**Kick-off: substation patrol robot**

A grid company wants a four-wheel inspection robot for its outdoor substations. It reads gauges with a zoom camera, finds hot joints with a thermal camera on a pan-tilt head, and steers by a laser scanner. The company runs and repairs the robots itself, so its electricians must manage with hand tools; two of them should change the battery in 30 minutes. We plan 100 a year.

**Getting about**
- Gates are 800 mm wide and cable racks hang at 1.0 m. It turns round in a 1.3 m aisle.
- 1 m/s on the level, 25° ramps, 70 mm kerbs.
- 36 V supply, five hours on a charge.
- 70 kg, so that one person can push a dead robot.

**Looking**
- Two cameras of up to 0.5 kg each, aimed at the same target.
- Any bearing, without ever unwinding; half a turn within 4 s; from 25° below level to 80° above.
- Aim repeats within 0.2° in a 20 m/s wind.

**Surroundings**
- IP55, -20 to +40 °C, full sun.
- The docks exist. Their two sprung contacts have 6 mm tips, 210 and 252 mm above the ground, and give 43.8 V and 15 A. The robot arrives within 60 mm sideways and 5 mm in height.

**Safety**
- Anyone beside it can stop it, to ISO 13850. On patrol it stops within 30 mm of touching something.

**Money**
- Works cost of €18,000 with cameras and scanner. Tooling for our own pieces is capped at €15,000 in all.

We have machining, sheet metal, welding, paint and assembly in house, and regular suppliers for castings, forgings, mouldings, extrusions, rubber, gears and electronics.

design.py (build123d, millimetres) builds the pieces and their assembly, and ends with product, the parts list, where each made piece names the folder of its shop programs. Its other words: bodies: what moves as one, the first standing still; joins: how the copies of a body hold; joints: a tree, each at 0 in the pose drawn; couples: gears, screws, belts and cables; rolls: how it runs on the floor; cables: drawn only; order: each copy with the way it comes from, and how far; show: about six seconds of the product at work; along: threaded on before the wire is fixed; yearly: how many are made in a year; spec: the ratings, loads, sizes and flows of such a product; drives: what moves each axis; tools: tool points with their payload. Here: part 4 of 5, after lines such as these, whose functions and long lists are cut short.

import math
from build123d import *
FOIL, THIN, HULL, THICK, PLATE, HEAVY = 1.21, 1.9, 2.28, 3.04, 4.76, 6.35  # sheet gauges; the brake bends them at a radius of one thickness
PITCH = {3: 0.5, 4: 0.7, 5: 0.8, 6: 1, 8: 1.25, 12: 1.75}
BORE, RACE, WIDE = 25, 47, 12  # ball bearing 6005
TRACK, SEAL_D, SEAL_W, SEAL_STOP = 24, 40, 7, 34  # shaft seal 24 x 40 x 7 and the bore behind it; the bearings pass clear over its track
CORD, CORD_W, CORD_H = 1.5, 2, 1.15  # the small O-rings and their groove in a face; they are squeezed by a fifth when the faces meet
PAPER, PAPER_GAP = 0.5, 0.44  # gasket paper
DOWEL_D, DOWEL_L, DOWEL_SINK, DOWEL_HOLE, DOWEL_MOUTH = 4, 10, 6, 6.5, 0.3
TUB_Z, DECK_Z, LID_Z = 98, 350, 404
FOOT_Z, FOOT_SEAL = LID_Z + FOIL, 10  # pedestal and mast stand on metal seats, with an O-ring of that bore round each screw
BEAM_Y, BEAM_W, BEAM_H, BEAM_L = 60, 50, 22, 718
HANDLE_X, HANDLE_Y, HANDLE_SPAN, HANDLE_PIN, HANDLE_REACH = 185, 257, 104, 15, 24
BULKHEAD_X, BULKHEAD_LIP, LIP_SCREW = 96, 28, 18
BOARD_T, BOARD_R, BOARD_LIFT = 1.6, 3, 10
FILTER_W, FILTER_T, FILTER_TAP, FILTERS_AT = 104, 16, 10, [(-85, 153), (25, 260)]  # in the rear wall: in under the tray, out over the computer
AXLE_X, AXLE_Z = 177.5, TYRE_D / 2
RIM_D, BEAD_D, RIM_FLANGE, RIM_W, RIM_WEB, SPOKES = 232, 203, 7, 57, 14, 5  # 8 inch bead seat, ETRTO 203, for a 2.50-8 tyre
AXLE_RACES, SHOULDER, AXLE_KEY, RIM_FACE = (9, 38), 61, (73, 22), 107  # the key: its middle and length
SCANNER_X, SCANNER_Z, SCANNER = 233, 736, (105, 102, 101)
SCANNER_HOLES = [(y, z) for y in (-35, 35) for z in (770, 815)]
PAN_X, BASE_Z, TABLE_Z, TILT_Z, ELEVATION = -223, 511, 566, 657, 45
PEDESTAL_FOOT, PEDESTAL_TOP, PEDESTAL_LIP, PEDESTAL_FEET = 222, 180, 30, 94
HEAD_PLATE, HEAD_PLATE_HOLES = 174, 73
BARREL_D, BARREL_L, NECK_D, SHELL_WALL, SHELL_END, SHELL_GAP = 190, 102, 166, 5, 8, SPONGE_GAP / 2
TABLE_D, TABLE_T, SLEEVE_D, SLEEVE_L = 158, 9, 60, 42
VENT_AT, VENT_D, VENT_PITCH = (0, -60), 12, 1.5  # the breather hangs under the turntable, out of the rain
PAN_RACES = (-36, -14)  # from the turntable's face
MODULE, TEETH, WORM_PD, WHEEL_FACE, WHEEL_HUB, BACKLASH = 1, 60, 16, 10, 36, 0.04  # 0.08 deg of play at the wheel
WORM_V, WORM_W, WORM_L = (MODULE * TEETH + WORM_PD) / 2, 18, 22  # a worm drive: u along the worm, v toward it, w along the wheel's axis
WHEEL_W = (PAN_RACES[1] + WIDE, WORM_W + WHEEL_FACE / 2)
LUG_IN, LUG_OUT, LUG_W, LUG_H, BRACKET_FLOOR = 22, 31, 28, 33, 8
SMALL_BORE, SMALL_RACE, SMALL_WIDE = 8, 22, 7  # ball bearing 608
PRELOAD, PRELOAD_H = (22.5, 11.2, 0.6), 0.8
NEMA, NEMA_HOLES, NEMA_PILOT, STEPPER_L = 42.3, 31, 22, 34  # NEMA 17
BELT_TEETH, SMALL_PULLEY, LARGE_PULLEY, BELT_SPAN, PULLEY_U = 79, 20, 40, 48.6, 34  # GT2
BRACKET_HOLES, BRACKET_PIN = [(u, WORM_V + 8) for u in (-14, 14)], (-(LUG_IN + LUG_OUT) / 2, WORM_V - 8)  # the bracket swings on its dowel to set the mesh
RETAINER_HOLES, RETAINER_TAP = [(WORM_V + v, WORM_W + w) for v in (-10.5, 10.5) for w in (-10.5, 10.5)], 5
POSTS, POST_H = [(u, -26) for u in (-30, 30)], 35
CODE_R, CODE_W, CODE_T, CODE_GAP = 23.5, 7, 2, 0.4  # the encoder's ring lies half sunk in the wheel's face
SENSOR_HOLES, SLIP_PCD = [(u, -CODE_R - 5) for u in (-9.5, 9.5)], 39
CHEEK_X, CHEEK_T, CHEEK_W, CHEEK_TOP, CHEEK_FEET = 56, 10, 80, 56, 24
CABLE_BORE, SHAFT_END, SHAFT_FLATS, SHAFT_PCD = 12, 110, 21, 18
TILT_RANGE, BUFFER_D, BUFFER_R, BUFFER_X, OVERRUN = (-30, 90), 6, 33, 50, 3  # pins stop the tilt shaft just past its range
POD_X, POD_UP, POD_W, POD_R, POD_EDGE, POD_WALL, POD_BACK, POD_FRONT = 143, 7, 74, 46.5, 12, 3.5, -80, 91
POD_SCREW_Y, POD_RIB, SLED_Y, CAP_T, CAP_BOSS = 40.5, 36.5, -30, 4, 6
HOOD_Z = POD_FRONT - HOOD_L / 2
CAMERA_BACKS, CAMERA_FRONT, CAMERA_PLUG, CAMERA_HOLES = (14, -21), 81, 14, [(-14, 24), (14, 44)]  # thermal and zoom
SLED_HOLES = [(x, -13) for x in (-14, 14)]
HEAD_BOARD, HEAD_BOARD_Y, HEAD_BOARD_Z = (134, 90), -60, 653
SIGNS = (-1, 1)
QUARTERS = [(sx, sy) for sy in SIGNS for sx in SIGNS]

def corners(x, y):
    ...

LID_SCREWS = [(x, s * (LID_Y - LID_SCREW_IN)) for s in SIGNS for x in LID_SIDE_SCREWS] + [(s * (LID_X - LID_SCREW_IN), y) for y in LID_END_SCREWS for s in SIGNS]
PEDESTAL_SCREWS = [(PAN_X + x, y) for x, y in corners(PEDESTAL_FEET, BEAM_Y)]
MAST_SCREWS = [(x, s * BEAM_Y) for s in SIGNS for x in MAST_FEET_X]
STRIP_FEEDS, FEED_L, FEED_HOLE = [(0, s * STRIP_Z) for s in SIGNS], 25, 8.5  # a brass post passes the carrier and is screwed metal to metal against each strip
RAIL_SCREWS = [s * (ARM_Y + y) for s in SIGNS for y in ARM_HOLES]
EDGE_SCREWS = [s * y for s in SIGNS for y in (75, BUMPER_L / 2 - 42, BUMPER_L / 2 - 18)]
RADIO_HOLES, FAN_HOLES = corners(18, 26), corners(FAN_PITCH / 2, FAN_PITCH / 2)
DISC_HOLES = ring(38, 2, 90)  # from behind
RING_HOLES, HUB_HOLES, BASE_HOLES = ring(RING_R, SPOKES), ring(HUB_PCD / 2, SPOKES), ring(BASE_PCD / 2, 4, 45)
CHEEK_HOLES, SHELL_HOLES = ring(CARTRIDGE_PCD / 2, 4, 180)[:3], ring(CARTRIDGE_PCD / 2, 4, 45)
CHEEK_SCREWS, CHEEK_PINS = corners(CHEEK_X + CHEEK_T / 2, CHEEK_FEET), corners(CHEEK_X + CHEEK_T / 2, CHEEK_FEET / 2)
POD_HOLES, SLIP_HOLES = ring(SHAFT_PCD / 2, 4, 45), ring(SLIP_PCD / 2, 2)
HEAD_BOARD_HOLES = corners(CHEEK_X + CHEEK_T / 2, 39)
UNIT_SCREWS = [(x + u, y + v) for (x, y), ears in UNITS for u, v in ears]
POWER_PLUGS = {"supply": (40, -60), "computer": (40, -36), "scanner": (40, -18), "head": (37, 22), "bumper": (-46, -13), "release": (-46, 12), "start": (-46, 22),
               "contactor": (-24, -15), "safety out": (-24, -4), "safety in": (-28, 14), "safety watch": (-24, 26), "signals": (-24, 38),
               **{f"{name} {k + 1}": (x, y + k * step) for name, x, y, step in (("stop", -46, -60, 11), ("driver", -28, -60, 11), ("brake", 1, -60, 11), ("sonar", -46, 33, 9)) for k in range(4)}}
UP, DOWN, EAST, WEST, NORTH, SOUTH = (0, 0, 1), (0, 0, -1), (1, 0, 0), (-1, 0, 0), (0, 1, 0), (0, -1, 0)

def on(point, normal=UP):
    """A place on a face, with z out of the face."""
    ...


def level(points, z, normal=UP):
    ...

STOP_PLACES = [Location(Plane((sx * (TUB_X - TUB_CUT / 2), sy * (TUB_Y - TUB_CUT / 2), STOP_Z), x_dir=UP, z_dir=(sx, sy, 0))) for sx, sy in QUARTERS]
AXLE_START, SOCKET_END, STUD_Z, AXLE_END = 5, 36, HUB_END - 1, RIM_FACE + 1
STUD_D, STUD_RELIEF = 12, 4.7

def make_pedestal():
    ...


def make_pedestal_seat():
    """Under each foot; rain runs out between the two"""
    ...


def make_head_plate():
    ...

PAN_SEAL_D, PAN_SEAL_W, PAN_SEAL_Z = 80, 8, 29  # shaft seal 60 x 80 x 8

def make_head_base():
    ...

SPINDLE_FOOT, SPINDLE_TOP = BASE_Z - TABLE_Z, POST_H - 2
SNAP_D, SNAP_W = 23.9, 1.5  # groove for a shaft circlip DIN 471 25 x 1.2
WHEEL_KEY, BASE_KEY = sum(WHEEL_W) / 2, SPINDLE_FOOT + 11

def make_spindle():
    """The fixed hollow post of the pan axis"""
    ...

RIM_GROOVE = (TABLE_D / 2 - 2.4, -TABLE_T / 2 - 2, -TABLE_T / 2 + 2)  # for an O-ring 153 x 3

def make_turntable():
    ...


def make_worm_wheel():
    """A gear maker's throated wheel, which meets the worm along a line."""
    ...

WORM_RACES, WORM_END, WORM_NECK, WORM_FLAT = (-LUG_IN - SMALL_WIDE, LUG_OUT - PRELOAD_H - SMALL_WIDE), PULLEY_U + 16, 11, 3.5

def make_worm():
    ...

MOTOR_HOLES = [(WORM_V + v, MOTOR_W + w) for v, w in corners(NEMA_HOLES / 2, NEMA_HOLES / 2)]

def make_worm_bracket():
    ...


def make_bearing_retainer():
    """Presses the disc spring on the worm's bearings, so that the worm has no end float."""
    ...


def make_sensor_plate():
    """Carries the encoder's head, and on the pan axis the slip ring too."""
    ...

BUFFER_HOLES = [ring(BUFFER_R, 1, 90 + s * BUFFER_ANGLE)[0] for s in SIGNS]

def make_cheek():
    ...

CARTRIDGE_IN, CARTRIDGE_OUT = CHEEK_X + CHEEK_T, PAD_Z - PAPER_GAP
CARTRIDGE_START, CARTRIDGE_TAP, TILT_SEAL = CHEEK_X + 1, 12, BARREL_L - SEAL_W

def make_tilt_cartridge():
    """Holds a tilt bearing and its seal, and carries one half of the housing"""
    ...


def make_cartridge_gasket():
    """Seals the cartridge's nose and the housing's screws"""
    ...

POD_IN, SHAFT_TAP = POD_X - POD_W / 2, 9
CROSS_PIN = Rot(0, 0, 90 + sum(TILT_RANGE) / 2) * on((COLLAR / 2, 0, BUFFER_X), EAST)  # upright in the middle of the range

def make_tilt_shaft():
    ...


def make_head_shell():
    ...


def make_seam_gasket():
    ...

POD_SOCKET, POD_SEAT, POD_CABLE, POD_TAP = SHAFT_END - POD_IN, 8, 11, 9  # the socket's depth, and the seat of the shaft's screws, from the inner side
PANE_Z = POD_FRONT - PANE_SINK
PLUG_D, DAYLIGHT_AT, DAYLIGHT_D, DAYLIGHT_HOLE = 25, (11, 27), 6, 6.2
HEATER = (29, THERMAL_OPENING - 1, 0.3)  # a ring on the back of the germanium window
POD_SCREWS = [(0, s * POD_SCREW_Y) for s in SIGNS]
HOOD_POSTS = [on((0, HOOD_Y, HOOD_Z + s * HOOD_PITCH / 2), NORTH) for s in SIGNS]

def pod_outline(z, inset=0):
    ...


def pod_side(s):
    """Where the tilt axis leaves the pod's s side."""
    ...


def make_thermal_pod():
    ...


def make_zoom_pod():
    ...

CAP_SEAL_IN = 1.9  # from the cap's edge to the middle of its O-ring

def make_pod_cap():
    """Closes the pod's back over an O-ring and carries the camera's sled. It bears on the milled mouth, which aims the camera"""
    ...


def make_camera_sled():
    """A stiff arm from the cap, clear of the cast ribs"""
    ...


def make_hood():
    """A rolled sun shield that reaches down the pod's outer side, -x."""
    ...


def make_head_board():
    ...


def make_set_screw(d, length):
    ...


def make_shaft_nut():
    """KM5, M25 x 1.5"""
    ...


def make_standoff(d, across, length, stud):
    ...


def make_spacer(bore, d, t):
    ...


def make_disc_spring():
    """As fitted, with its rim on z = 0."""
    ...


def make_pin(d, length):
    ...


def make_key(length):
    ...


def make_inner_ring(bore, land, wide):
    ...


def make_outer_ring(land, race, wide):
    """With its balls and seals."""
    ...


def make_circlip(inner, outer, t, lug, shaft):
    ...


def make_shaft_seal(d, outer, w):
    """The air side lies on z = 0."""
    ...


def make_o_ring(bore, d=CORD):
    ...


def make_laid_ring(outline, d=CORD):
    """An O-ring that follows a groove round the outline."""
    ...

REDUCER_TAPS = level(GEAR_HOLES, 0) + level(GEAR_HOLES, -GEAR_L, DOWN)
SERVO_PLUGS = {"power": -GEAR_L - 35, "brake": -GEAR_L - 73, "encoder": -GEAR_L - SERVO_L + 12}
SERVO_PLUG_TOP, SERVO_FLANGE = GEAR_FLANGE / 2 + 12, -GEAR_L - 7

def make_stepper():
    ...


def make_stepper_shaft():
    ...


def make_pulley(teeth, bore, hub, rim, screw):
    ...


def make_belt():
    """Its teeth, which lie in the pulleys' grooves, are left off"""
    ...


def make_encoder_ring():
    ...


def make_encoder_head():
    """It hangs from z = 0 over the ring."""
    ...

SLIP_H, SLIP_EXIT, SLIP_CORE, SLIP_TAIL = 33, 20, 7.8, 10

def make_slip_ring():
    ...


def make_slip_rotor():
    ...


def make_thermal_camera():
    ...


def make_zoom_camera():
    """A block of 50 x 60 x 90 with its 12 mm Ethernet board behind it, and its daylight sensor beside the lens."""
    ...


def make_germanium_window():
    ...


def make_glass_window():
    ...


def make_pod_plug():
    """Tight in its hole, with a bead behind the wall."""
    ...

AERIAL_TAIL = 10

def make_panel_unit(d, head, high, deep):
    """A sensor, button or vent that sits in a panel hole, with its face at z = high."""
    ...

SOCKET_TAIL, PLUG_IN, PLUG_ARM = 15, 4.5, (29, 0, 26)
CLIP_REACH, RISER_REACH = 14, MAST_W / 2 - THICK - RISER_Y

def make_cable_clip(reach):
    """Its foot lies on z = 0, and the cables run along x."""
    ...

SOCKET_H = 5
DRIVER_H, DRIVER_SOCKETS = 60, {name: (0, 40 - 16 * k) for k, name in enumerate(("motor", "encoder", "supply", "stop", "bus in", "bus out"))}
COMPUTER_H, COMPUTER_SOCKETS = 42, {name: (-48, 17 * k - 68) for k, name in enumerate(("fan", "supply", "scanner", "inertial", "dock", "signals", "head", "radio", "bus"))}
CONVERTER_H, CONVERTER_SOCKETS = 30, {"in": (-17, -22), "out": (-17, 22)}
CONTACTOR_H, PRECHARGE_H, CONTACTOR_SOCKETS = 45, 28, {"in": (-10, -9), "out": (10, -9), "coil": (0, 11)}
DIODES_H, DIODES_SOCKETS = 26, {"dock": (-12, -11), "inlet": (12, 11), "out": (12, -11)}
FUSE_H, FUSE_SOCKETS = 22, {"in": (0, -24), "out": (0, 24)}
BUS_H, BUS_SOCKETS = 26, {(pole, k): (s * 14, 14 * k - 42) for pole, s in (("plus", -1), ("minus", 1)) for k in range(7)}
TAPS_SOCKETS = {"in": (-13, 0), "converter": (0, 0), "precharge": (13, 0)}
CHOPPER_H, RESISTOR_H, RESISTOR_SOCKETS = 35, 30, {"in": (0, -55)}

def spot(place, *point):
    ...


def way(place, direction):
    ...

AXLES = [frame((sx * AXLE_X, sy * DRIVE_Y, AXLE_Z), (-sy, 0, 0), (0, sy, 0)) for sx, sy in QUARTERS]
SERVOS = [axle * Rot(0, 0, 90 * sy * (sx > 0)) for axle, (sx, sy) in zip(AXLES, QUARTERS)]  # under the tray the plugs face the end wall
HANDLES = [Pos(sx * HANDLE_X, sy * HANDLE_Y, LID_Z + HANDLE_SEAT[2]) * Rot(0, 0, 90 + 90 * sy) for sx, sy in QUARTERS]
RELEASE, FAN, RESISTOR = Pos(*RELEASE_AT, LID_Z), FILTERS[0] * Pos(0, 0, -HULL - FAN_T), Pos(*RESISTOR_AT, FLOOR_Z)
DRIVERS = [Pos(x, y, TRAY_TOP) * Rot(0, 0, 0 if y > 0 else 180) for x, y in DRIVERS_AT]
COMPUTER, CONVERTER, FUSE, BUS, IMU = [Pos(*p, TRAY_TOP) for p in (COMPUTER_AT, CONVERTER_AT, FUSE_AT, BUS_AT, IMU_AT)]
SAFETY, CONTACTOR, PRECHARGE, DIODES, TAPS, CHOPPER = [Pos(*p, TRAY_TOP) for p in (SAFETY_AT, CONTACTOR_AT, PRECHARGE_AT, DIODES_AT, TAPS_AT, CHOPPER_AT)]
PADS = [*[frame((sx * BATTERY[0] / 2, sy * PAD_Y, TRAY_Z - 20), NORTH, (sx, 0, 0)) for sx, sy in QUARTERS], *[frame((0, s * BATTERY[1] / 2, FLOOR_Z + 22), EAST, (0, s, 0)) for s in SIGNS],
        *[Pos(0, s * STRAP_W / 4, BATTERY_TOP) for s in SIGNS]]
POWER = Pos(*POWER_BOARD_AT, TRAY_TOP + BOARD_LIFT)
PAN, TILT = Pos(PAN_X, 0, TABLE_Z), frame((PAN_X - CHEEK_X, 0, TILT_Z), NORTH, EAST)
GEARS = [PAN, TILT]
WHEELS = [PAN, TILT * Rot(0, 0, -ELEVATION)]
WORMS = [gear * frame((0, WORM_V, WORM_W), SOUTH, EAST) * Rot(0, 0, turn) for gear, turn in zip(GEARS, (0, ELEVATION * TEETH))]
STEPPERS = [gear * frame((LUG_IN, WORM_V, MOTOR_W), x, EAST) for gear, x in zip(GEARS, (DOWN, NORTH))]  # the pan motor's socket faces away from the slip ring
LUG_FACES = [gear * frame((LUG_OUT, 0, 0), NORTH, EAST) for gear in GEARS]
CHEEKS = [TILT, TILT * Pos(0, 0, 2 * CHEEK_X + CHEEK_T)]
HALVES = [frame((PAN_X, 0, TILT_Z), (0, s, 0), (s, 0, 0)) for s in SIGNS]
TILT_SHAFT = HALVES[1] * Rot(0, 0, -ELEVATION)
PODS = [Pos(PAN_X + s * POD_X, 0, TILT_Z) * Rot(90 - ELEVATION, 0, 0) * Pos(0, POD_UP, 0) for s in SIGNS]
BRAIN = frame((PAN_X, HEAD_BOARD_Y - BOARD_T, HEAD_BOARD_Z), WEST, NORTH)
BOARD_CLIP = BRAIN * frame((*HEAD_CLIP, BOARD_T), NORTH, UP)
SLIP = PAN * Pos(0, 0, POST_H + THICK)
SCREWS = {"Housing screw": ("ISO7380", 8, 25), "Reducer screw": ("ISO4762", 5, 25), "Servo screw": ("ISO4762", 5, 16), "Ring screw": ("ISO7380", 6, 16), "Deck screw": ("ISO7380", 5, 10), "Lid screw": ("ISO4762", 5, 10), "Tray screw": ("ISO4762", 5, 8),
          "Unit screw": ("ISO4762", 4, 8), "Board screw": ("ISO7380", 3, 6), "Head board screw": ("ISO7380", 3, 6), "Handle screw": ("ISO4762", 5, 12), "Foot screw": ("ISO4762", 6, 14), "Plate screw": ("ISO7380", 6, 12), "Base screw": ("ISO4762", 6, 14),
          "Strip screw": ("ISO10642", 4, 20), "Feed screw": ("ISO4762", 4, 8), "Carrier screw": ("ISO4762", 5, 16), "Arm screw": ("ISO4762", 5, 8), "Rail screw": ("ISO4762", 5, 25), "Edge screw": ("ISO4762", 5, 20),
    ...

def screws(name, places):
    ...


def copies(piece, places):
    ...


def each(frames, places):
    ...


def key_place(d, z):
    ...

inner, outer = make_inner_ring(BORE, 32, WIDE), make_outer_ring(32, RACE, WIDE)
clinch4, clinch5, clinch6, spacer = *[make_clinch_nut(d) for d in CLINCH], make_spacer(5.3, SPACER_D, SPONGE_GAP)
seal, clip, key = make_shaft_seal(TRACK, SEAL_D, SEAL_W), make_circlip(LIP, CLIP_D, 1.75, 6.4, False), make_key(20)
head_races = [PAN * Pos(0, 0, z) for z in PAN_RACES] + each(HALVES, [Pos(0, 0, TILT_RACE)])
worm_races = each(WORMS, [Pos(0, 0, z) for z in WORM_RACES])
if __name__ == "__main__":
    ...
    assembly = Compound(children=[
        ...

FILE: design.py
        *copies(make_o_ring(FOOT_SEAL), level(PEDESTAL_SCREWS + MAST_SCREWS, LID_Z + FOIL / 2)),  # Foot seal
        *screws("Foot screw", level(PEDESTAL_SCREWS + MAST_SCREWS, LID_Z - THIN - THICK, DOWN)),  # Foot screw

        Pos(PAN_X, 0, FOOT_Z) * make_pedestal(),  # Pedestal-1
        *copies(make_pedestal_seat(), [Pos(PAN_X + s * PEDESTAL_FEET, 0, LID_Z) for s in SIGNS]),  # Pedestal seat
        Pos(PAN_X, 0, BASE_Z - PLATE) * make_head_plate(),  # Head plate-1
        *copies(clinch6, each([Pos(PAN_X, 0, 0)], level(corners(HEAD_PLATE_HOLES, HEAD_PLATE_HOLES), BASE_Z - PLATE - THIN, DOWN))),  # Plate nut
        *screws("Plate screw", each([Pos(PAN_X, 0, 0)], level(corners(HEAD_PLATE_HOLES, HEAD_PLATE_HOLES), BASE_Z))),  # Plate screw
        Pos(PAN_X, 0, BASE_Z) * make_head_base(),  # Head base-1
        *screws("Base screw", each([Pos(PAN_X, 0, 0)], level(BASE_HOLES, BASE_Z - PLATE, DOWN))),  # Base screw
        on((PAN_X, 0, BASE_Z + PAN_SEAL_Z + PAN_SEAL_W), DOWN) * make_shaft_seal(SLEEVE_D, PAN_SEAL_D, PAN_SEAL_W),  # Pan seal-1
        PAN * make_spindle(),  # Spindle-1
        PAN * key_place(BORE, BASE_KEY) * make_key(14),  # Spindle key-1
        PAN * Pos(0, 0, SPINDLE_FOOT - 7) * make_shaft_nut(),  # Spindle nut-1
        PAN * Pos(0, 0, WHEEL_W[1]) * make_circlip(SNAP_D, SNAP_D + 6, 1.2, 4.4, True),  # Spindle circlip-1
        PAN * Pos(0, 0, PAN_RACES[0] - 1.75) * clip,  # Pan circlip-1
        *copies(inner, head_races),  # Head bearing inner
        *copies(outer, head_races),  # Head bearing outer
        PAN * make_turntable(),  # Turntable-1
        PAN * Pos(0, 0, -TABLE_T / 2) * make_o_ring(2 * RIM_GROOVE[0], 3),  # Neck seal-1
        PAN * on((*VENT_AT, -TABLE_T), DOWN) * make_panel_unit(VENT_D, 17, 6, 9),  # Breather-1
        *copies(make_worm_wheel(), WHEELS),  # Worm wheel
        *copies(key, each(WHEELS, [key_place(BORE, WHEEL_KEY)])),  # Worm wheel key
        *copies(make_encoder_ring(), each(WHEELS, [Pos(0, 0, WHEEL_W[1] - CODE_T / 2)])),  # Encoder ring
        *copies(make_pin(DOWEL_D, DOWEL_L), each(GEARS, level([BRACKET_PIN], -DOWEL_SINK)) + each([PAN], level(CHEEK_PINS, -DOWEL_SINK))),  # Dowel
        *copies(make_worm_bracket(), GEARS),  # Worm bracket
        *screws("Bracket screw", each([PAN], level(BRACKET_HOLES, -TABLE_T, DOWN)) + each([TILT], level(BRACKET_HOLES, -CHEEK_T, DOWN))),  # Bracket screw
        *copies(make_worm(), WORMS),  # Worm
        *copies(make_inner_ring(SMALL_BORE, 12.5, SMALL_WIDE), worm_races),  # Worm bearing inner
        *copies(make_outer_ring(12.5, SMALL_RACE, SMALL_WIDE), worm_races),  # Worm bearing outer
        *copies(make_disc_spring(), each(LUG_FACES, [Pos(WORM_V, WORM_W, -PRELOAD_H)])),  # Disc spring
        *copies(make_bearing_retainer(), LUG_FACES),  # Bearing retainer
        *screws("Retainer screw", each(LUG_FACES, level(RETAINER_HOLES, HULL))),  # Retainer screw
        *copies(make_stepper(), STEPPERS),  # Stepper
        *copies(make_stepper_shaft(), STEPPERS),  # Stepper shaft
        *screws("Stepper screw", each(LUG_FACES, level(MOTOR_HOLES, 0))),  # Stepper screw
        *copies(make_pulley(LARGE_PULLEY, SMALL_BORE, 18, 28, 4), each(WORMS, [Pos(0, 0, PULLEY_U)])),  # Worm pulley
        *copies(make_pulley(SMALL_PULLEY, 5, 16, 16, 3), each(STEPPERS, [Pos(0, 0, PULLEY_U - LUG_IN)])),  # Motor pulley
        *copies(make_set_screw(4, 5), each(WORMS, [on((WORM_FLAT + 5, 0, PULLEY_U + 3.5), EAST)])),  # Worm set screw
        *copies(make_set_screw(3, 6), each(STEPPERS, [on((8, 0, PULLEY_U - LUG_IN + 3.5), EAST)])),  # Set screw
        *copies(make_belt(), each(LUG_FACES, [Pos(WORM_V, WORM_W, PULLEY_U + 11.5 - LUG_OUT)])),  # Belt
        *copies(make_standoff(4, 7, POST_H, 8), each(GEARS, level(POSTS, 0))),  # Sensor post
        *copies(make_sensor_plate(), each(GEARS, [Pos(0, 0, POST_H)])),  # Sensor plate
        *screws("Post screw", each(GEARS, level(POSTS, POST_H + THICK))),  # Post screw
        *copies(make_encoder_head(), each(GEARS, [Pos(0, 0, POST_H)])),  # Encoder head
        *screws("Encoder screw", each(GEARS, level(SENSOR_HOLES, POST_H - 4, DOWN))),  # Encoder screw
        SLIP * make_slip_ring(),  # Slip ring-1
        SLIP * make_slip_rotor(),  # Slip ring core-1
        SLIP * Pos(0, 0, -SLIP_TAIL) * make_spacer(SLIP_CORE - 0.3, CABLE_BORE + 0.5, SLIP_TAIL - 1),  # Slip ring sleeve-1
        *screws("Slip ring screw", each([SLIP], level(SLIP_HOLES, 2.4))),  # Slip ring screw
        *copies(make_cheek(), CHEEKS),  # Cheek
        *screws("Cheek screw", each([PAN], level(CHEEK_SCREWS, -TABLE_T, DOWN))),  # Cheek screw
        *copies(make_tilt_cartridge(), HALVES),  # Tilt cartridge
        *screws("Cartridge screw", each(HALVES, level(CHEEK_HOLES, CHEEK_X, DOWN))),  # Cartridge screw
        *copies(seal, each(HALVES, [on((0, 0, TILT_SEAL + SEAL_W), DOWN)])),  # Tilt seal
        TILT_SHAFT * make_tilt_shaft(),  # Tilt shaft-1
        TILT_SHAFT * CROSS_PIN * Pos(0, 0, -8) * make_pin(BUFFER_D, 30),  # Cross pin-1
        *copies(make_pin(BUFFER_D, 20), each(CHEEKS[1:], level(BUFFER_HOLES, 0, DOWN))),  # Limit pin
        *copies(make_cartridge_gasket(), each(HALVES, [Pos(0, 0, CARTRIDGE_OUT + (PAPER_GAP - PAPER) / 2)])),  # Cartridge gasket
        *copies(make_standoff(3, 5.5, -HEAD_BOARD_Y - CHEEK_W / 2, 6), each([BRAIN], level(HEAD_BOARD_HOLES, BOARD_T - HEAD_BOARD_Y - CHEEK_W / 2, DOWN))),  # Head board post
        BRAIN * make_head_board(),  # Head board-1
        BOARD_CLIP * make_cable_clip(CLIP_REACH),  # Cable clip-1
        *screws("Head board screw", each([BRAIN], level(HEAD_BOARD_HOLES, 0, DOWN))),  # Head board screw
        *copies(make_head_shell(), HALVES),  # Head shell
        HALVES[1] * Pos(0, 0, -SHELL_GAP) * make_seam_gasket(),  # Seam gasket-1
        *screws("Shell screw", each(HALVES, level(SHELL_HOLES, BARREL_L))),  # Shell screw

        PODS[0] * make_thermal_pod(),  # Thermal pod-1
        PODS[1] * make_zoom_pod(),  # Zoom pod-1
        *screws("Pod screw", [TILT_SHAFT * on((x, y, s * (POD_IN + POD_SEAT)), (0, 0, s)) for s in SIGNS for x, y in POD_HOLES]),  # Pod screw
        *copies(make_pod_plug(), [pod * Location(pod_side(s)) for s, pod in zip(SIGNS, PODS)]),  # Pod plug
        PODS[0] * Pos(0, 0, PANE_Z) * make_germanium_window(),  # Germanium window-1
        PODS[0] * Pos(0, 0, PANE_Z - HEATER[2]) * make_spacer(*HEATER),  # Window heater-1
        PODS[1] * Pos(0, 0, PANE_Z) * make_glass_window(),  # Glass window-1
        PODS[1] * Pos(*DAYLIGHT_AT, POD_FRONT - 9.5) * make_pin(DAYLIGHT_D, 8),  # Light guide-1
        *copies(make_pod_cap(), each(PODS, [Pos(0, 0, POD_BACK)])),  # Pod cap
        *copies(make_laid_ring(pod_outline(0, CAP_SEAL_IN)), each(PODS, [Pos(0, 0, POD_BACK - CORD_H / 2)])),  # Cap seal
        *copies(make_camera_sled(), PODS),  # Camera sled
        *screws("Sled screw", each(PODS, level(SLED_HOLES, POD_BACK + CAP_BOSS + PLATE))),  # Sled screw
        PODS[0] * make_thermal_camera(),  # Thermal camera-1
        PODS[1] * make_zoom_camera(),  # Zoom camera-1
        *screws("Camera screw", each(PODS, [on((x, SLED_Y - PLATE, z), SOUTH) for x, z in CAMERA_HOLES])),  # Camera screw
        *screws("Cap screw", each(PODS, level(POD_SCREWS, POD_BACK - CAP_T, DOWN))),  # Cap screw
        *copies(make_hood(), [pod * Pos(0, 0, HOOD_Z) * Rot(0, turn, 0) for pod, turn in zip(PODS, (0, 180))]),  # Hood
        *screws("Hood screw", each(PODS, each(HOOD_POSTS, [Pos(0, 0, FOIL)]))),  # Hood screw
    ])


# ---------------------------------------------------------------- pieces
GREY, BLUE, SILVER = "#d6d5cc paint", "#2f76ba paint", "#d9dadb paint"
SHEET, BAR = "aluminium 5052-H32", "aluminium 6061-T6"


def thread(d, start, end, male=False, pitch=None):
    return {"male": male, "d": d, "pitch": pitch or PITCH[d], "from": list(start), "to": list(end)}


def threads_in(places, d, depth):
    return [thread(d, spot(p, 0, 0, 0), spot(p, 0, 0, -depth)) for p in places]


def unit(name, material, finish, grams, *threads):
    return {"bought": name, "material": material, "finish": finish, "grams": grams, **({"threads": list(threads)} if threads else {})}


def post(d, length, stud, grams):
    return unit(f"male-female hexagon standoff M{d} x {length} + {stud}", "brass", "nickel", grams, thread(d, (0, 0, 0), (0, 0, -stud), True), thread(d, (0, 0, length), (0, 0, length - 7)))


def panel_thread(d, deep, pitch=1):
    return thread(d, (0, 0, -deep), (0, 0, 0), True, pitch)


MADE = {
    (SHEET, GREY): ["Tub shell", "Front panel", "Rear panel", "Side plate", "Bulkhead", "Battery stop", "Tray ledge", "Pedestal", "Head plate", "Mast", "Mast cap", "Scanner bracket", "Hood", "Bumper arm"],
    (SHEET, BLUE): ["Band", "Deck", "Lid", "Lid corner", "Lid frame", "Lid beam"],
    (SHEET, "aluminium"): ["Tray", "Battery strap", "Mast shim", "Mast seat", "Pedestal seat", "Handle plate", "Sensor plate", "Camera sled", "Bearing retainer"],
    (SHEET, SILVER): ["Rim ring"],
    (BAR, "aluminium"): ["Bearing housing", "Hub cap", "Bumper rail", "Turntable", "Worm bracket", "Cheek", "Tilt cartridge"],
    (BAR, GREY): ["Head base", "Pod cap"],
    (BAR, "#58595b paint"): ["Hub disc"],
    ("aluminium A356", SILVER): ["Rim"],  # the foundry heat treats all castings to T6 before they are machined
    ("aluminium A356", GREY): ["Head shell", "Thermal pod", "Zoom pod"],
    ("alloy steel 42CrMo4", "zinc steel"): ["Axle"],
    ("alloy steel 42CrMo4", "steel"): ["Worm"],
    ("stainless steel 303", "stainless steel"): ["Spindle", "Tilt shaft"],
    ("steel C45", "zinc steel"): ["Wheel hub"],
    ("brass C260", "gold"): ["Charging strip"],
    ("PVC", "#dcdbd4 plastic"): ["Strip carrier"],
    ("card", "card"): ["Cartridge gasket"],  # oil-proof gasket paper
    ("foam", "black rubber"): ["Lid gasket", "Carrier gasket", "Seam gasket", "Battery pad"],  # closed-cell EPDM
    ("FR4", "green"): ["Power board", "Head board"],
}
REDUCER = "planetary reducer 40:1, two stages, 60 mm flange, keyed 14 mm shaft and hub"
SERVO = "servo motor 60 mm flange, 36 V 200 W 3000 rpm 0.64 N m, with 24 V 7 W spring brake of 0.7 N m and 2500-line encoder"
STEPPER = "NEMA stepper motor 17, 42 x 34, D shaft 5, 0.26 N m, 1.2 A"
STOP = "one-piece emergency stop button 22 mm, 33 mm head, twist release, 2 NC, IP65"
LASER = "planar laser scanner 270 deg, 20 m, 24 V 8 W, Ethernet, IP67"
HANDLE, CAPSULE = "folding handle 104 mm with detents, stainless", "capsule slip ring 22 mm, 18 circuits of 2 A, with Ethernet"
TYRE = "pneumatic tyre 2.50-8 with inner tube, rim band and valve, 330 x 64, 75 kg at 1.5 bar"
BLOWER = "axial fan 92 x 92 x 25 with closed corners, 24 V 3 W, 87 m3/h"
P_CLIP = "P-clip 14 mm, band 12 wide, rubber-lined steel, M5"
PIECES = {name: {"folder": name.lower().replace(" ", "_"), "material": material, "finish": finish} for (material, finish), names in MADE.items() for name in names}
PIECES["Axle"]["threads"] = [thread(STUD_D, (0, 0, STUD_Z + 4), (0, 0, AXLE_END), True)]
PIECES |= {name: {"bought": f"{standard} M{d}x{length}", "finish": "stainless steel"} for name, (standard, d, length) in SCREWS.items()}
PIECES["Carrier screw"]["finish"], PIECES["Strip screw"]["finish"] = "blackened steel", "brass"
PIECES |= {f"{name} nut": {"bought": f"CLINCH M{d}"} for d, names in ((4, ("Unit", "Mast")), (5, ("Deck", "Tray", "Strap", "Carrier", "Lid", "Arm")), (6, ("Foot", "Plate"))) for name in names}
PIECES |= {f"{name} bearing {part}": {"bought": f"BEARING {size}"} for name, size in (("Axle", 6005), ("Head", 6005), ("Worm", 608)) for part in ("inner", "outer")}
PIECES |= {f"{name} circlip": {**unit("bore circlip DIN 472 47 x 1.75, groove 49.5 x 1.85", "spring steel", "blackened steel", 6.5), "flexible": True} for name in ("Axle", "Pan")}
PIECES |= {f"{name} seal": unit("rotary shaft seal 24 x 40 x 7, type AS, nbr", "rubber", "black rubber", 12) for name in ("Axle", "Tilt")}
PIECES |= {f"{name} key": unit(f"parallel key DIN6885 A 6 x 6 x {length}, steel C45", "steel C45", "steel", grams) for name, length, grams in (("Axle", AXLE_KEY[1], 5.9), ("Worm wheel", 20, 5.3), ("Spindle", 14, 3.6))}
PIECES |= {
    "Wheel nut": {"bought": "ISO7040 M12"}, "Strip nut": {"bought": "ISO4032 M4"}, "Sensor nut": {"bought": "ISO4035 M8x1"}, "Gland": {"bought": "GLAND M12"},
    "Worm set screw": {"bought": "ISO4026 M4x5"}, "Set screw": {"bought": "ISO4026 M3x6"}, "Dowel": {"bought": f"ISO2338 {DOWEL_D}x{DOWEL_L}"}, "Neck seal": {"bought": "ORING 153x3"},
    "Hub seal": {"bought": "ORING 31x1.5"}, "Cross pin": {"bought": f"ISO2338 {BUFFER_D}x30"}, "Limit pin": {"bought": f"ISO2338 {BUFFER_D}x20"},
    "Worm wheel": unit("throated worm wheel, module 1, 60 teeth, for a single-start right-hand worm of 16, 8 N m, bored 25 M7, keyed and grooved to order", "phosphor bronze", "bronze", 270),
    "Disc spring": unit("disc spring DIN 2093 C, 22.5 x 11.2 x 0.6, 425 N", "spring steel", "blackened steel", 1.4),
    "Feed washer": unit("spring lock washer M4, DIN 127 B, 4.1 x 7.6 x 0.9", "zinc steel", "zinc steel", 0.2),
    "Housing seal": {"bought": "ORING 54x2.5"}, "Foot seal": {"bought": "ORING 10x1.5"}, "Handle seal": {"bought": "ORING 6x1.5"},
    "Resistor stud": {"bought": "STUD M4x12"}, "Resistor nut": {"bought": "ISO4032 M4"}, "Loom post": {"bought": f"STANDOFF M5x{BEAM_H}"},
    "Cap seal": unit("silicone O-ring, bore 84, cord 1.5, laid in its groove", "silicone", "black rubber", 0.6),
    "Radio seal": unit("silicone O-ring, bore 73, cord 1.5, laid in its groove", "silicone", "black rubber", 0.5),
    "Bonded seal": unit("bonded seal M8, 8.7 x 14 x 1, nitrile, 400 bar", "zinc steel", "zinc steel", 0.55),  # ring and lip are drawn as one
    "Handle seat": unit("supporting ring DIN 988, 9 x 15 x 1.2", "stainless steel 304", "stainless steel", 1.1),
    "Wheel washer": unit("thick washer DIN 7349 for M12, 13 x 30 x 6, 200 HV", "steel", "zinc steel", 27),
    "Slip ring sleeve": unit("soft silicone sleeve 7.5 x 12.5 x 9", "silicone", "grey rubber", 0.8),
    "Aerial": unit("outdoor Wi-Fi dipole aerial 190 mm, sealed panel mount M12x1.5", "ASA", "#333335 plastic", 35, panel_thread(12, AERIAL_TAIL, 1.5)),
    "Drain": unit("one-way drain plug M12x1.5", "PA6", "grey plastic", 3, panel_thread(12, 6, 1.5)),
    **{f"{name} spacer": unit("spacer ring 5.3 x 10 x 2", "stainless steel 304", "stainless steel", 0.9) for name in ("Lid", "Carrier")},
    "Feed post": unit(f"brass hexagon spacer M4 x {FEED_L}, threaded right through", "brass", "brass", 7, thread(4, (0, 0, 0), (0, 0, FEED_L))),
    "Ring terminal": unit("insulated ring cable lug for M4 and 6 mm2", "copper, tinned", "tin", 1.7),
    # The head's two have five pins, for both 24 V feeds and RS-485, and eight, for two Ethernet links. The scanner's have four, coded A for its supply and D for Ethernet. All are drawn alike
    **{f"{name} socket": unit("circular connector M12, panel, front mount, sealed, IP67", "brass", "nickel", 21, panel_thread(16, SOCKET_TAIL, 1.5), thread(12, (0, 0, 4), (0, 0, -5), pitch=1)) for name in ("Head", "Scanner")},
    **{f"{name} plug": unit("circular cable plug M12, angled, IP67", "PA6", "black plastic", 23, thread(12, (0, 0, 0), (0, 0, 8.5), True, 1)) for name in ("Head", "Scanner")},
    "Socket nut": unit("hex lock nut M16x1.5, 19 across flats, 3 high", "brass", "nickel", 2.8, thread(16, (0, 0, 0), (0, 0, 3), pitch=1.5)),
    "Cable clip": unit("self-adhesive cable clip 19 x 19 on a post, for 6 mm", "PA6", "grey plastic", 2),
    "Mast clip": unit("self-adhesive cable clip 19 x 19, for 6 mm", "PA6", "grey plastic", 1.5),
    "Loom clip": unit(P_CLIP, "zinc steel", "zinc steel", 6.3), "Loom clip liner": {**unit(P_CLIP, "rubber", "black rubber", 1.5), "flexible": True},
    "Panel nut": unit("hex lock nut M22x1, 26 across flats, 2.5 high", "brass", "nickel", 4, thread(22, (0, 0, 0), (0, 0, 2.5), pitch=1)),
    "Gland nut": unit("hex lock nut M12x1.5, 15 across flats, 2.8 high", "brass", "nickel", 2, thread(12, (0, 0, 0), (0, 0, 2.8), pitch=1.5)),
    "Spindle nut": unit("slotted shaft nut KM5, M25 x 1.5", "steel", "zinc steel", 28, thread(BORE, (0, 0, 0), (0, 0, 7), pitch=1.5)),
    "Spindle circlip": {**unit("shaft circlip DIN 471 25 x 1.2, groove 23.9 x 1.3", "spring steel", "blackened steel", 1.8), "flexible": True},
    "Pan seal": unit("rotary shaft seal 60 x 80 x 8, type A, nbr", "rubber", "black rubber", 36),
    "Power board post": post(3, BOARD_LIFT, 6, 2), "Head board post": post(3, 20, 6, 4), "Sensor post": post(4, POST_H, 8, 12),
    "Tyre": unit(TYRE, "rubber", "#2b2b2b rubber", 860), "Tyre valve": unit(TYRE, "rubber", "black rubber", 48),
    "Reducer": unit(REDUCER, "steel", "steel", 880, *threads_in(REDUCER_TAPS, 5, 12)), "Reducer output": unit(REDUCER, "steel", "steel", 190), "Reducer input": unit(REDUCER, "steel", "steel", 120),
    "Servo motor": unit(SERVO, "aluminium", "black paint", 1150), "Servo rotor": unit(SERVO, "steel", "steel", 300),
    "Stepper": unit(STEPPER, "laminated steel", "black paint", 215, *threads_in(level(corners(NEMA_HOLES / 2, NEMA_HOLES / 2), 0), 3, 4.5)), "Stepper shaft": unit(STEPPER, "stainless steel 303", "steel", 4),
    "Worm pulley": unit("timing pulley GT2, 40 teeth, 6 mm belt, bore 8", "aluminium 6061", "aluminium", 14, thread(4, (4, 0, 3.5), (9, 0, 3.5))),
    "Motor pulley": unit("timing pulley GT2, 20 teeth, 6 mm belt, bore 5", "aluminium 6061", "aluminium", 6, thread(3, (2.5, 0, 3.5), (8, 0, 3.5))),
    "Belt": {**unit(f"timing belt round-tooth 2 mm, 6 wide, endless, {2 * BELT_TEETH} long, {BELT_TEETH} teeth", "rubber", "black rubber", 1.2), "flexible": True},
    "Encoder ring": unit("magnetic code ring 40 x 54 x 2 for an absolute encoder", "stainless steel", "blackened steel", 14),
    "Encoder head": unit("read head of an absolute magnetic ring encoder, 16 bit, 5 V, SPI", "PC", "black plastic", 4),
    "Slip ring": unit(CAPSULE, "PC", "black plastic", 18), "Slip ring core": unit(CAPSULE, "PC", "grey plastic", 8),
    "Thermal camera": unit("thermal camera core 384 x 288 with 19 mm lens, 12 V 2 W, Ethernet", "aluminium", "black paint", 190, *threads_in([on((x, SLED_Y, z), SOUTH) for x, z in CAMERA_HOLES], 3, 6)),
    "Zoom camera": unit("1080p block camera with 30x zoom, 50 x 60 x 90, with Ethernet board and daylight sensor, 12 V 6 W", "aluminium", "black paint", 290, *threads_in([on((x, SLED_Y, z), SOUTH) for x, z in CAMERA_HOLES], 3, 6)),
    "Germanium window": unit("germanium window 44 x 3, hard carbon coated", "germanium", "#2e332e plastic", 24), "Glass window": unit("glass window 55 x 74 x 3 with a conductive demisting coat and leads, 24 V 5 W, ground to outline and drilled", "glass", "#6e6e72 plastic", 26),
    "Window heater": unit("self-limiting PTC foil heater, self-adhesive ring 29 x 36, 24 V 3 W, 35 C", "polyimide", "black plastic", 0.5),
    "Light guide": unit("tinted light guide rod 6 x 8", "PC", "black plastic", 0.3), "Pod plug": unit("blind sealing grommet for a 25 mm hole, flat head 27", "TPE", "#d6d5cc plastic", 2),
    "Scanner body": unit(LASER, "aluminium", GREY, 750, *threads_in([on((0, y, z - SCANNER_Z), WEST) for y, z in SCANNER_HOLES], 5, 9)), "Scanner base": unit(LASER, "aluminium", "black paint", 150), "Scanner hood": unit(LASER, "PC", "#333335 plastic", 200),
    "Radio": unit("outdoor Wi-Fi client with an RJ45 socket, two SMA aerial sockets and an O-ring groove in its foot, 24 V 4 W over Ethernet", "ASA", "#333335 plastic", 150, *threads_in(level(RADIO_HOLES, 0, DOWN), 4, 9)),
    "Handle posts": unit(HANDLE, "stainless steel 304", "#e4e6ea paint", 32, *threads_in(level([(s * HANDLE_SPAN / 2, 0) for s in SIGNS], 0, DOWN), 5, 9)), "Handle bail": unit(HANDLE, "stainless steel 304", "#e4e6ea paint", 58),
    "Stop body": unit(STOP, "PA6", "#e0b422 plastic", 24, panel_thread(22, 14)), "Stop head": unit(STOP, "PA6", "#e8404a plastic", 12),
    "Stop legend": unit("self-adhesive yellow ring 43 mm for a 22 mm stop button", "PC", "#e0b422 plastic", 2),
    "Sonar": unit("flush ultrasonic range sensor M22, 24 V, RS-485, IP67", "PBT", "#b4bdb0 plastic", 25, panel_thread(22, 22)),
    "Start button": unit("lit push button 22 mm, 1 NO, 24 V, IP65", "PA6", "#8fb99a plastic", 22, panel_thread(22, 24)),
    "Main switch": unit("battery isolator switch 22 mm, 48 V 50 A", "PA6", "black plastic", 70, panel_thread(22, 14)),
    "Release switch": unit("panel key switch 22 mm, 2 positions, spring return, 1 NO + 1 NC, 24 V, IP67", "PA6", "black plastic", 66, panel_thread(22, 14)),
    "Charging socket": unit("keyed two-pole panel socket 22 mm with cap, 60 V 20 A, IP67", "PA6", "black plastic", 30, panel_thread(22, 24)),
    "Dock sensor": unit("infrared docking receiver M8, 5 V", "PC", "black plastic", 6, panel_thread(8, 20)),
    "Breather": unit("membrane breather M12x1.5", "PA6", "grey plastic", 3, panel_thread(VENT_D, 9, VENT_PITCH)),
    "Fan frame": unit(BLOWER, "PBT-GF30", "black plastic", 60), "Fan rotor": unit(BLOWER, "PBT-GF30", "black plastic", 35),
    "Air filter": unit("louvred filter for a 92 mm fan, with a pleated mat behind its snap-on front, a foamed seal and blind M4 inserts, IP55", "ASA", "#d6d5cc plastic", 70, *threads_in(level(FAN_HOLES, 0, DOWN), 4, FILTER_TAP)),
    "Contact edge": unit("safety contact edge 50 x 30 x 680 with threaded inserts, 30 mm of overtravel, 2 NC", "rubber EPDM", "#2b2b2b rubber", 540, *threads_in([on((0, y, 0), WEST) for y in RAIL_SCREWS + EDGE_SCREWS], 5, 12)),
    "Battery": unit("lithium iron phosphate battery 36 V 50 Ah in a flame-retardant case with two handles and a keyed touch-proof socket, with management unit on CAN, current shunt, protection, thermistors and self-warming for charging in frost", "steel", "#30343a paint", 16000),
    "Servo driver": unit("servo driver 24 to 48 V, 10 A, 20 A peak, CAN, with two safe-torque-off inputs, quick-stop input, 24 V logic supply, fault contact and a potential-free brake output of 24 V 1 A", "aluminium", "black paint", 260),
    "Computer": unit("fanless computer 24 V 25 W with four Ethernet ports, one of them with 24 V, and with CAN, RS-485, USB and 24 V inputs and outputs", "aluminium", "#4a4d52 paint", 1100),
    "Converter": unit("DC converter 30 to 48 V in, 24 V 8 A out, fused", "aluminium", "aluminium", 260),
    "Contactor": unit("DC contactor 48 V 50 A with mirror contact, coil 24 V 2 W", "PA6-GF30", "black plastic", 120),
    "Precharge relay": unit("precharge relay 48 V 5 A with resistor 22 ohm 25 W, coil 24 V 0.5 W", "PA6-GF30", "black plastic", 60),
    "Safety relay": unit("configurable safety relay 24 V 3 W, PL d: three two-channel inputs, feedback, fault and watchdog inputs, doubled force-guided 3 A contacts with off-delay", "PA6", "#e0b422 plastic", 280),
    "Charging diodes": unit("ideal-diode module 60 V with two inputs, each fused 20 A", "aluminium", "aluminium", 70),
    "Main fuse": unit("fuse holder with bolt-down fuse 58 V 50 A", "PA6-GF30", "black plastic", 45),
    "Tap fuses": unit("two-way fuse block with a 6 mm2 feed and blade fuses 58 V, 10 A and 5 A", "PA6-GF30", "black plastic", 35),
    "Bus block": unit("two-pole distribution block 80 A, a feed and six ways with blade fuses 58 V 15 A", "PA6-GF30", "grey plastic", 175),
    "Brake chopper": unit("brake chopper 60 V 15 A, set to 45.5 V, with an input for the resistor's thermal switch", "aluminium", "aluminium", 90),
    "Brake resistor": unit("aluminium-housed brake resistor 3.3 ohm 200 W, 1 kW for 10 s, with thermal switch", "aluminium", "aluminium", 420),
    "Inertial unit": unit("inertial measuring unit, 5 V, USB", "aluminium", "#b8322a paint", 40),
}


def some(name, *numbers):
    return [f"{name}-{k}" for k in numbers or (1,)]


def run(name, count, index=0):
    """The index-th set of count copies."""
    return some(name, *range(index * count + 1, (index + 1) * count + 1))


def sets(index, counts):
    return [copy for name, count in counts.items() for copy in run(name, count, index)]


# ---------------------------------------------------------------- bodies, joints and drives
WHEEL_NAMES = [f"{'left' if sy < 0 else 'right'} {'front' if sx < 0 else 'rear'} wheel" for sx, sy in QUARTERS]
HEAD_AXES = ["pan", "tilt"]
WHEEL_RATIO = 40
BODIES = {"chassis": ["Tub shell-1"]}
JOINTS, COUPLES, DRIVES, JOINS = [], [], [], []


def joint(name, kind, parent, place, axis, members, **more):
    BODIES[name] = members
    JOINTS.append({"name": name, "type": kind, "on": parent, "moves": name, "at": spot(place, 0, 0, 0), "axis": axis, **more})


def join(kind, first, second):
    JOINS.extend([a, b, kind] for a, b in zip(first, second * (len(first) // len(second))))


for k, (name, axle) in enumerate(zip(WHEEL_NAMES, AXLES)):
    joint(name, "hinge", "chassis", axle, NORTH, sets(k, {"Axle": 1, "Wheel hub": 1, "Hub screw": SPOKES, "Axle key": 1, "Axle bearing inner": 2, "Reducer output": 1, "Rim": 1, "Tyre": 1, "Tyre valve": 1, "Rim ring": 1, "Ring screw": SPOKES, "Hub disc": 1,
                                                         "Disc screw": len(DISC_HOLES), "Wheel washer": 1, "Wheel nut": 1, "Hub cap": 1, "Hub seal": 1}))
    joint(f"{name} rotor", "hinge", "chassis", axle, NORTH, sets(k, {"Servo rotor": 1, "Reducer input": 1}))
    COUPLES.append({"follows": f"{name} rotor", "drive": name, "ratio": WHEEL_RATIO, "between": sets(k, {"Reducer input": 1, "Reducer output": 1}), "unit": True})
    DRIVES.append({"joint": name, "by": sets(k, {"Servo motor": 1, "Servo rotor": 1}), "rated": 23, "peak": 46, "speed": 450, "brake": True})  # 0.64 N m x 40 x 0.9; 75 rpm is 1.3 m/s; the brake gives 28 N m
    join("press", run("Axle bearing inner", 2, k), run("Axle", 1, k))
    join("glue", run("Axle bearing outer", 2, k), run("Bearing housing", 1, k))
    join("press", run("Axle seal", 1, k), run("Bearing housing", 1, k))
    join("press", sets(k, {"Hub cap": 1, "Hub disc": 1}), run("Hub seal", 1, k))  # the squeezed O-ring holds the cap, which is pulled off by hand

joint("pan", "hinge", "chassis", PAN, UP, [*some("Head bearing outer", 1, 2, 3, 4), *sets(0, {
    "Turntable": 1, "Neck seal": 1, "Breather": 1, "Cable clip": 1, "Pan circlip": 1, "Worm bracket": 2, "Bracket screw": 4, "Worm bearing outer": 4, "Bearing retainer": 2, "Retainer screw": 8, "Stepper": 2, "Stepper screw": 8, "Belt": 2, "Sensor post": 4, "Sensor plate": 2,
    "Post screw": 4, "Encoder head": 2, "Dowel": 6, "Disc spring": 2, "Encoder screw": 4, "Slip ring": 1, "Slip ring screw": 2, "Cheek": 2, "Cheek screw": 4, "Tilt cartridge": 2, "Cartridge screw": 6, "Tilt seal": 2, "Head board post": 4, "Head board": 1,
    "Limit pin": 2, "Cartridge gasket": 2, "Head shell": 2, "Seam gasket": 1, "Shell screw": 8, "Head board screw": 4})])
joint("tilt", "hinge", "pan", TILT_SHAFT, WEST, [*some("Head bearing inner", 3, 4), *sets(1, {"Worm wheel": 1, "Worm wheel key": 1, "Encoder ring": 1}), *sets(0, {
    "Tilt shaft": 1, "Cross pin": 1, "Thermal pod": 1, "Zoom pod": 1, "Pod screw": 8, "Pod plug": 2, "Germanium window": 1, "Window heater": 1, "Glass window": 1, "Light guide": 1, "Pod cap": 2, "Cap seal": 2, "Camera sled": 2, "Sled screw": 4, "Thermal camera": 1, "Zoom camera": 1,
    "Camera screw": 4, "Cap screw": 4, "Hood": 2, "Hood screw": 4})], range=[angle - ELEVATION for angle in TILT_RANGE])

for k, (name, speed) in enumerate(zip(HEAD_AXES, (60, 30))):
    joint(f"{name} worm", "hinge", "pan", WORMS[k], way(WORMS[k], UP), sets(k, {"Worm": 1, "Worm bearing inner": 2, "Worm pulley": 1, "Worm set screw": 1}))
    joint(f"{name} motor", "hinge", "pan", STEPPERS[k], way(STEPPERS[k], UP), sets(k, {"Stepper shaft": 1, "Motor pulley": 1, "Set screw": 1}))
    COUPLES.append({"follows": f"{name} worm", "drive": name, "ratio": -TEETH, "between": sets(k, {"Worm": 1, "Worm wheel": 1})})
    COUPLES.append({"follows": f"{name} motor", "drive": f"{name} worm", "between": sets(k, {"Motor pulley": 1, "Worm pulley": 1}), "belt": f"Belt-{k + 1}"})
    DRIVES.append({"joint": name, "by": sets(k, {"Stepper": 1, "Stepper shaft": 1}), "rated": 4, "peak": 6, "speed": speed})  # 0.26 N m x 120 x 0.4, at the half current that the drivers are set to; the worm locks itself
    join("press", run("Worm bearing inner", 2, k), run("Worm", 1, k))
    join("press", run("Head bearing inner", 2, k) + run("Worm wheel", 1, k), some(("Spindle", "Tilt shaft")[k]))
    join("glue", run("Encoder ring", 1, k), run("Worm wheel", 1, k))

for k, (handle, stop) in enumerate(zip(HANDLES, STOP_PLACES)):
    pair = sets(k, {"Handle bail": 1, "Handle posts": 1})
    joint(f"handle {k + 1}", "hinge", "chassis", handle * Pos(0, 0, HANDLE_PIN), way(handle, EAST), pair[:1], range=[0, 90], holds_by=pair)
    joint(f"stop button {k + 1}", "slide", "chassis", stop, way(stop, DOWN), run("Stop head", 1, k), range=[0, 5], holds_by=sets(k, {"Stop head": 1, "Stop body": 1}))  # it also twists to let go
joint("fan", "hinge", "chassis", FAN, EAST, some("Fan rotor"))

# TIG welds, watertight on the tub, round the lid's corners and round the four axle openings, where the torch has the open outside. The side plates' own edges are dry, and are stitched at the top and ends.
# The lid's beams and frame are only stitched on too, and sealant fills the frame's seam.
# The corners of band, deck and pedestal are welded shut and ground. No bead is drawn, and those corners show their gaps
join("weld", some("Front panel") + some("Rear panel") + sets(0, {"Side plate": 2, "Bulkhead": 2, "Battery stop": 2, "Tray ledge": 2}), some("Tub shell"))
join("weld", some("Bulkhead", 1, 1, 2, 2), run("Side plate", 2))
join("weld", sets(0, {"Lid beam": 2, "Lid corner": 4, "Lid frame": 1}), some("Lid"))
join("weld", run("Lid corner", 4), some("Lid frame"))
join("weld", some("Mast cap"), some("Mast"))
join("press", run("Deck nut", 6), some("Tub shell"))
join("press", some("Deck nut", 7, 8, 9, 10), some("Front panel") + some("Rear panel"))
join("press", run("Tray nut", 4) + run("Strap nut", 2), some("Bulkhead", 2, 2) + run("Tray ledge", 2) + run("Bulkhead", 2))
join("press", run("Carrier nut", 2), some("Front panel"))
join("press", some("Arm nut", 1, 3, 2, 4), run("Bumper arm", 2))
join("press", run("Lid nut", len(LID_SCREWS)), some("Lid frame"))
join("press", run("Foot nut", 4) + run("Plate nut", 4), some("Pedestal"))
join("press", run("Foot nut", 4, 1), some("Mast"))
join("press", run("Mast nut", 6), some("Scanner bracket"))
join("press", run("Unit nut", len(UNIT_SCREWS)), some("Tray"))
join("press", run("Resistor stud", 2), some("Tub shell"))  # set in sealant
join("press", some("Loom post"), some("Lid beam"))
join("press", some("Cross pin"), some("Tilt shaft"))  # all dowel pins go in with retaining compound too
join("press", run("Limit pin", 2), some("Cheek", 2))
join("press", some("Dowel", 1, 3, 4, 5, 6), some("Turntable"))
join("press", some("Dowel", 2), some("Cheek"))
join("press", some("Spindle") + some("Slip ring core"), some("Slip ring sleeve"))  # the soft sleeve holds the core against turning and lets it float
join("press", some("Pan seal") + some("Spindle"), some("Head base"))  # the spindle is only a snug fit; its key and nut hold it
join("glue", run("Head bearing outer", 4), some("Turntable", 1, 1) + run("Tilt cartridge", 2))
join("press", run("Tilt seal", 2), run("Tilt cartridge", 2))
join("press", run("Pod plug", 2), some("Thermal pod") + some("Zoom pod"))
join("glue", some("Germanium window") + some("Glass window") + some("Light guide"), some("Thermal pod") + some("Zoom pod") + some("Glass window"))
join("glue", run("Battery pad", len(PADS)), run("Bulkhead", 2) * 2 + run("Battery stop", 2) + some("Battery strap", 1, 1))
join("glue", run("Stop legend", 4), some("Front panel") + some("Rear panel"))
join("glue", some("Seam gasket") + some("Cable clip") + some("Window heater"), some("Head shell") + some("Head board") + some("Germanium window"))
join("glue", run("Mast clip", 2), some("Mast"))
join("glue", some("Lid gasket") + run("Lid spacer", len(LID_SCREWS)), some("Deck"))  # they stay in place when the lid is off
join("glue", run("Charging strip", 2), some("Strip carrier"))  # bedded in sealant
join("glue", some("Tub shell") + some("Front panel") + some("Rear panel") + some("Deck"), some("Band"))  # bedded in polyurethane sealant; tray and battery come out through the hatch

# ---------------------------------------------------------------- cables
# 36 V rail, 50 A, 6 mm2 or more: battery, main fuse, main switch, tap fuses, contactor, bus block. Every thinner wire starts at a fuse of its own size.
# The tap fuses feed the converter (10 A) and the precharge relay (5 A), which fills the bus through 22 ohm (1.7 A) for 0.5 s before the contactor closes.
# The bus block's 15 A fuses guard the leads of the four servo drivers (6 A rated, 12 A peak each), of the precharge relay and of the brake chopper.
# When the battery takes no charge or the contactor is open, the chopper holds the bus at 45.5 V on its 3.3 ohm resistor: 630 W, against 530 W from a quick stop down 25 deg.
# Charging, 43.8 V 15 A: the strips and the rear socket each reach the main fuse through a 20 A fuse and an ideal diode. Both are dead to the touch, and both charge a flat battery, with the main switch on or off.
# The battery ends the CAN bus, and tells the computer its charge, current, temperatures and warnings. Below 0 C it warms itself from the charger before it takes charge.
# 24 V rail, 8 A, loaded with 5.6 A at most: converter to the power board, which fuses computer, scanner, head, head motors, sonars, brakes and the stop circuit.
# The radio is fed over its Ethernet cable, and has a coaxial lead to each aerial.
# An output of the computer runs the fan (0.12 A) above 30 C. Its 29 m3/h through both filters keep the tub's air within 12 K of the day's, driving in full sun, and within 9 K on the dock.
# Each wheel: a motor cable (three phases, earth) and an encoder cable to its own driver, and a brake lead (0.3 A) to the power board.
# Each driver has its own lead from the power board (logic supply, quick stop, two torque-off channels, fault contact, brake output), and hangs on the CAN bus.
# Each brake is fed through the safety relay and its driver's brake output in series. The driver lifts it only while it gives torque, and lets it close on a fault, a CAN time-out, at every halt and on the dock.
# Stop circuit: the chain of four buttons and the contact edge each enter the safety relay on two channels; the chain of the drivers' fault contacts and the computer's watchdog pulse enter it too.
# Any one of them at once cuts the head's motors and starts the drivers' quick stop (2.5 m/s2, 28 N m a wheel at most).
# 0.6 s later the relay opens both torque-off channels and the contactor, and the brakes close. It starts again only if the contactor's mirror contact has closed and both feeds of the brakes read dead.
# After a button only the start button resets it. After the edge the computer may, and while the edge is still pressed only for 2 s, in which it backs away. Scanner and sonars slow the robot to 0.25 m/s near things, from which it stops in 20 mm.
# The brakes' 28 N m hold 25 deg, and on two wheels they are too weak to pitch the robot over.
# The release key carries no brake current: its two opposed contacts are inputs of the relay. With torque off, and only after both have changed, the relay frees the brakes for pushing through a diode each,
# until the key is let go, a stop button is pressed or 60 s have passed. With a flat battery a hand pack on the rear socket feeds them.
# Head: 24 V 0.8 A for board, cameras and window heaters, the switched 24 V 1 A of the motors, RS-485 and the cameras' Ethernet pass two sockets in the lid and the slip ring to the head board.
# It drives both steppers (0.6 A) to what the absolute encoders on the worm wheels read, so that neither axis needs homing. Through the tilt shaft it feeds the cameras with 12 V, and in cold or damp the heaters with 24 V.
# The head's cables have slack to lift it off its pedestal and reach the plugs. The scanner's two cordsets each have a sealed socket in the lid.
# A cable of several cores, and the cameras' two Ethernet cables side by side, are drawn as one; plugs on units and boards and in the heaters' leads, the loom's sleeve and the cable ties are left off
CABLES = []
RED, BLACK, ORANGE, SIGNAL, LAN = "red rubber", "black rubber", "#e07818 plastic", "grey plastic", "#2a62b8 plastic"


def course(body, d, *points):
    """The points with each corner rounded to four diameters, or as far as the straights allow."""
    p = [Vector(v) for v in points]
    legs = [(b - a) for a, b in zip(p, p[1:])]
    marks = [(p[0], legs[0])]
    for k, (before, after) in enumerate(zip(legs, legs[1:])):
        room = min(before.length * (0.5 if k else 0.95), after.length * (0.5 if k + 2 < len(legs) else 0.95)) - 0.1
        back = min(4 * d * math.tan(math.radians(before.get_angle(after)) / 2), room)
        marks += [(p[k + 1] - before.normalized() * back, before), (p[k + 1] + after.normalized() * back, after)]
    return [[body, [round(v, 2) for v in point], [round(v, 4) for v in heading.normalized()]] for point, heading in marks + [(p[-1], legs[-1])]]


def cable(d, finish, *points, body="chassis"):
    CABLES.append({"d": d, "finish": finish, "through": course(body, d, *points)})


def hop(d, finish, start, end, z):
    """Up from the last point of start, across at the height z, and down to the last point of end."""
    cable(d, finish, *start, (*start[-1][:2], z), (*end[-1][:2], z), *end[::-1])


def past(d, finish, start, end, z, aside):
    """A hop to the tray. From the head end it passes the battery's end at y = aside, so that the battery lifts out."""
    lane = [(s * (BULKHEAD_X + 8), aside, z) for s in SIGNS] if start[-1][0] < 0 else []
    cable(d, finish, *start, (*start[-1][:2], z), *lane, (*end[-1][:2], z), *end[::-1])


def socket(place, high, sockets, name, shift=0):
    return [spot(place, sockets[name][0], sockets[name][1] + shift, high + SOCKET_H)]


def board(name, shift=0):
    return [spot(POWER, POWER_PLUGS[name][0] + shift, POWER_PLUGS[name][1], BOARD_T)]


def computer(name):
    return socket(COMPUTER, COMPUTER_H, COMPUTER_SOCKETS, name)


def bus(pole, k, shift=0):
    return socket(BUS, BUS_H, BUS_SOCKETS, (pole, k), shift)


def fuse(name, shift=0):
    return socket(FUSE, FUSE_H, FUSE_SOCKETS, name, shift)


def taps(name):
    return socket(TAPS, FUSE_H, TAPS_SOCKETS, name)


def chopper(name, shift=0):
    return socket(CHOPPER, CHOPPER_H, FUSE_SOCKETS, name, shift)


def converter(name, shift=0):
    return socket(CONVERTER, CONVERTER_H, CONVERTER_SOCKETS, name, shift)


def contactor(name, shift=0):
    return socket(CONTACTOR, CONTACTOR_H, CONTACTOR_SOCKETS, name, shift)


def precharge(name):
    return socket(PRECHARGE, PRECHARGE_H, CONTACTOR_SOCKETS, name)


def diodes(name, shift=0):
    return socket(DIODES, DIODES_H, DIODES_SOCKETS, name, shift)


def driver(k, name, shift=0):
    return socket(DRIVERS[k], DRIVER_H, DRIVER_SOCKETS, name, shift)


def inward(place, deep, more=25, x=0, y=0):
    return [spot(place, x, y, -deep), spot(place, x, y, -deep - more)]


def servo(k, name, reach):
    """From a motor's plug; under the tray the cable runs out to its side."""
    sx, sy = QUARTERS[k]
    plug, turn = [spot(SERVOS[k], 0, SERVO_PLUG_TOP + out, SERVO_PLUGS[name]) for out in (0, reach)]
    return [plug] if sx < 0 else [plug, turn, (turn[0], sy * BESIDE_TRAY, AXLE_Z)]
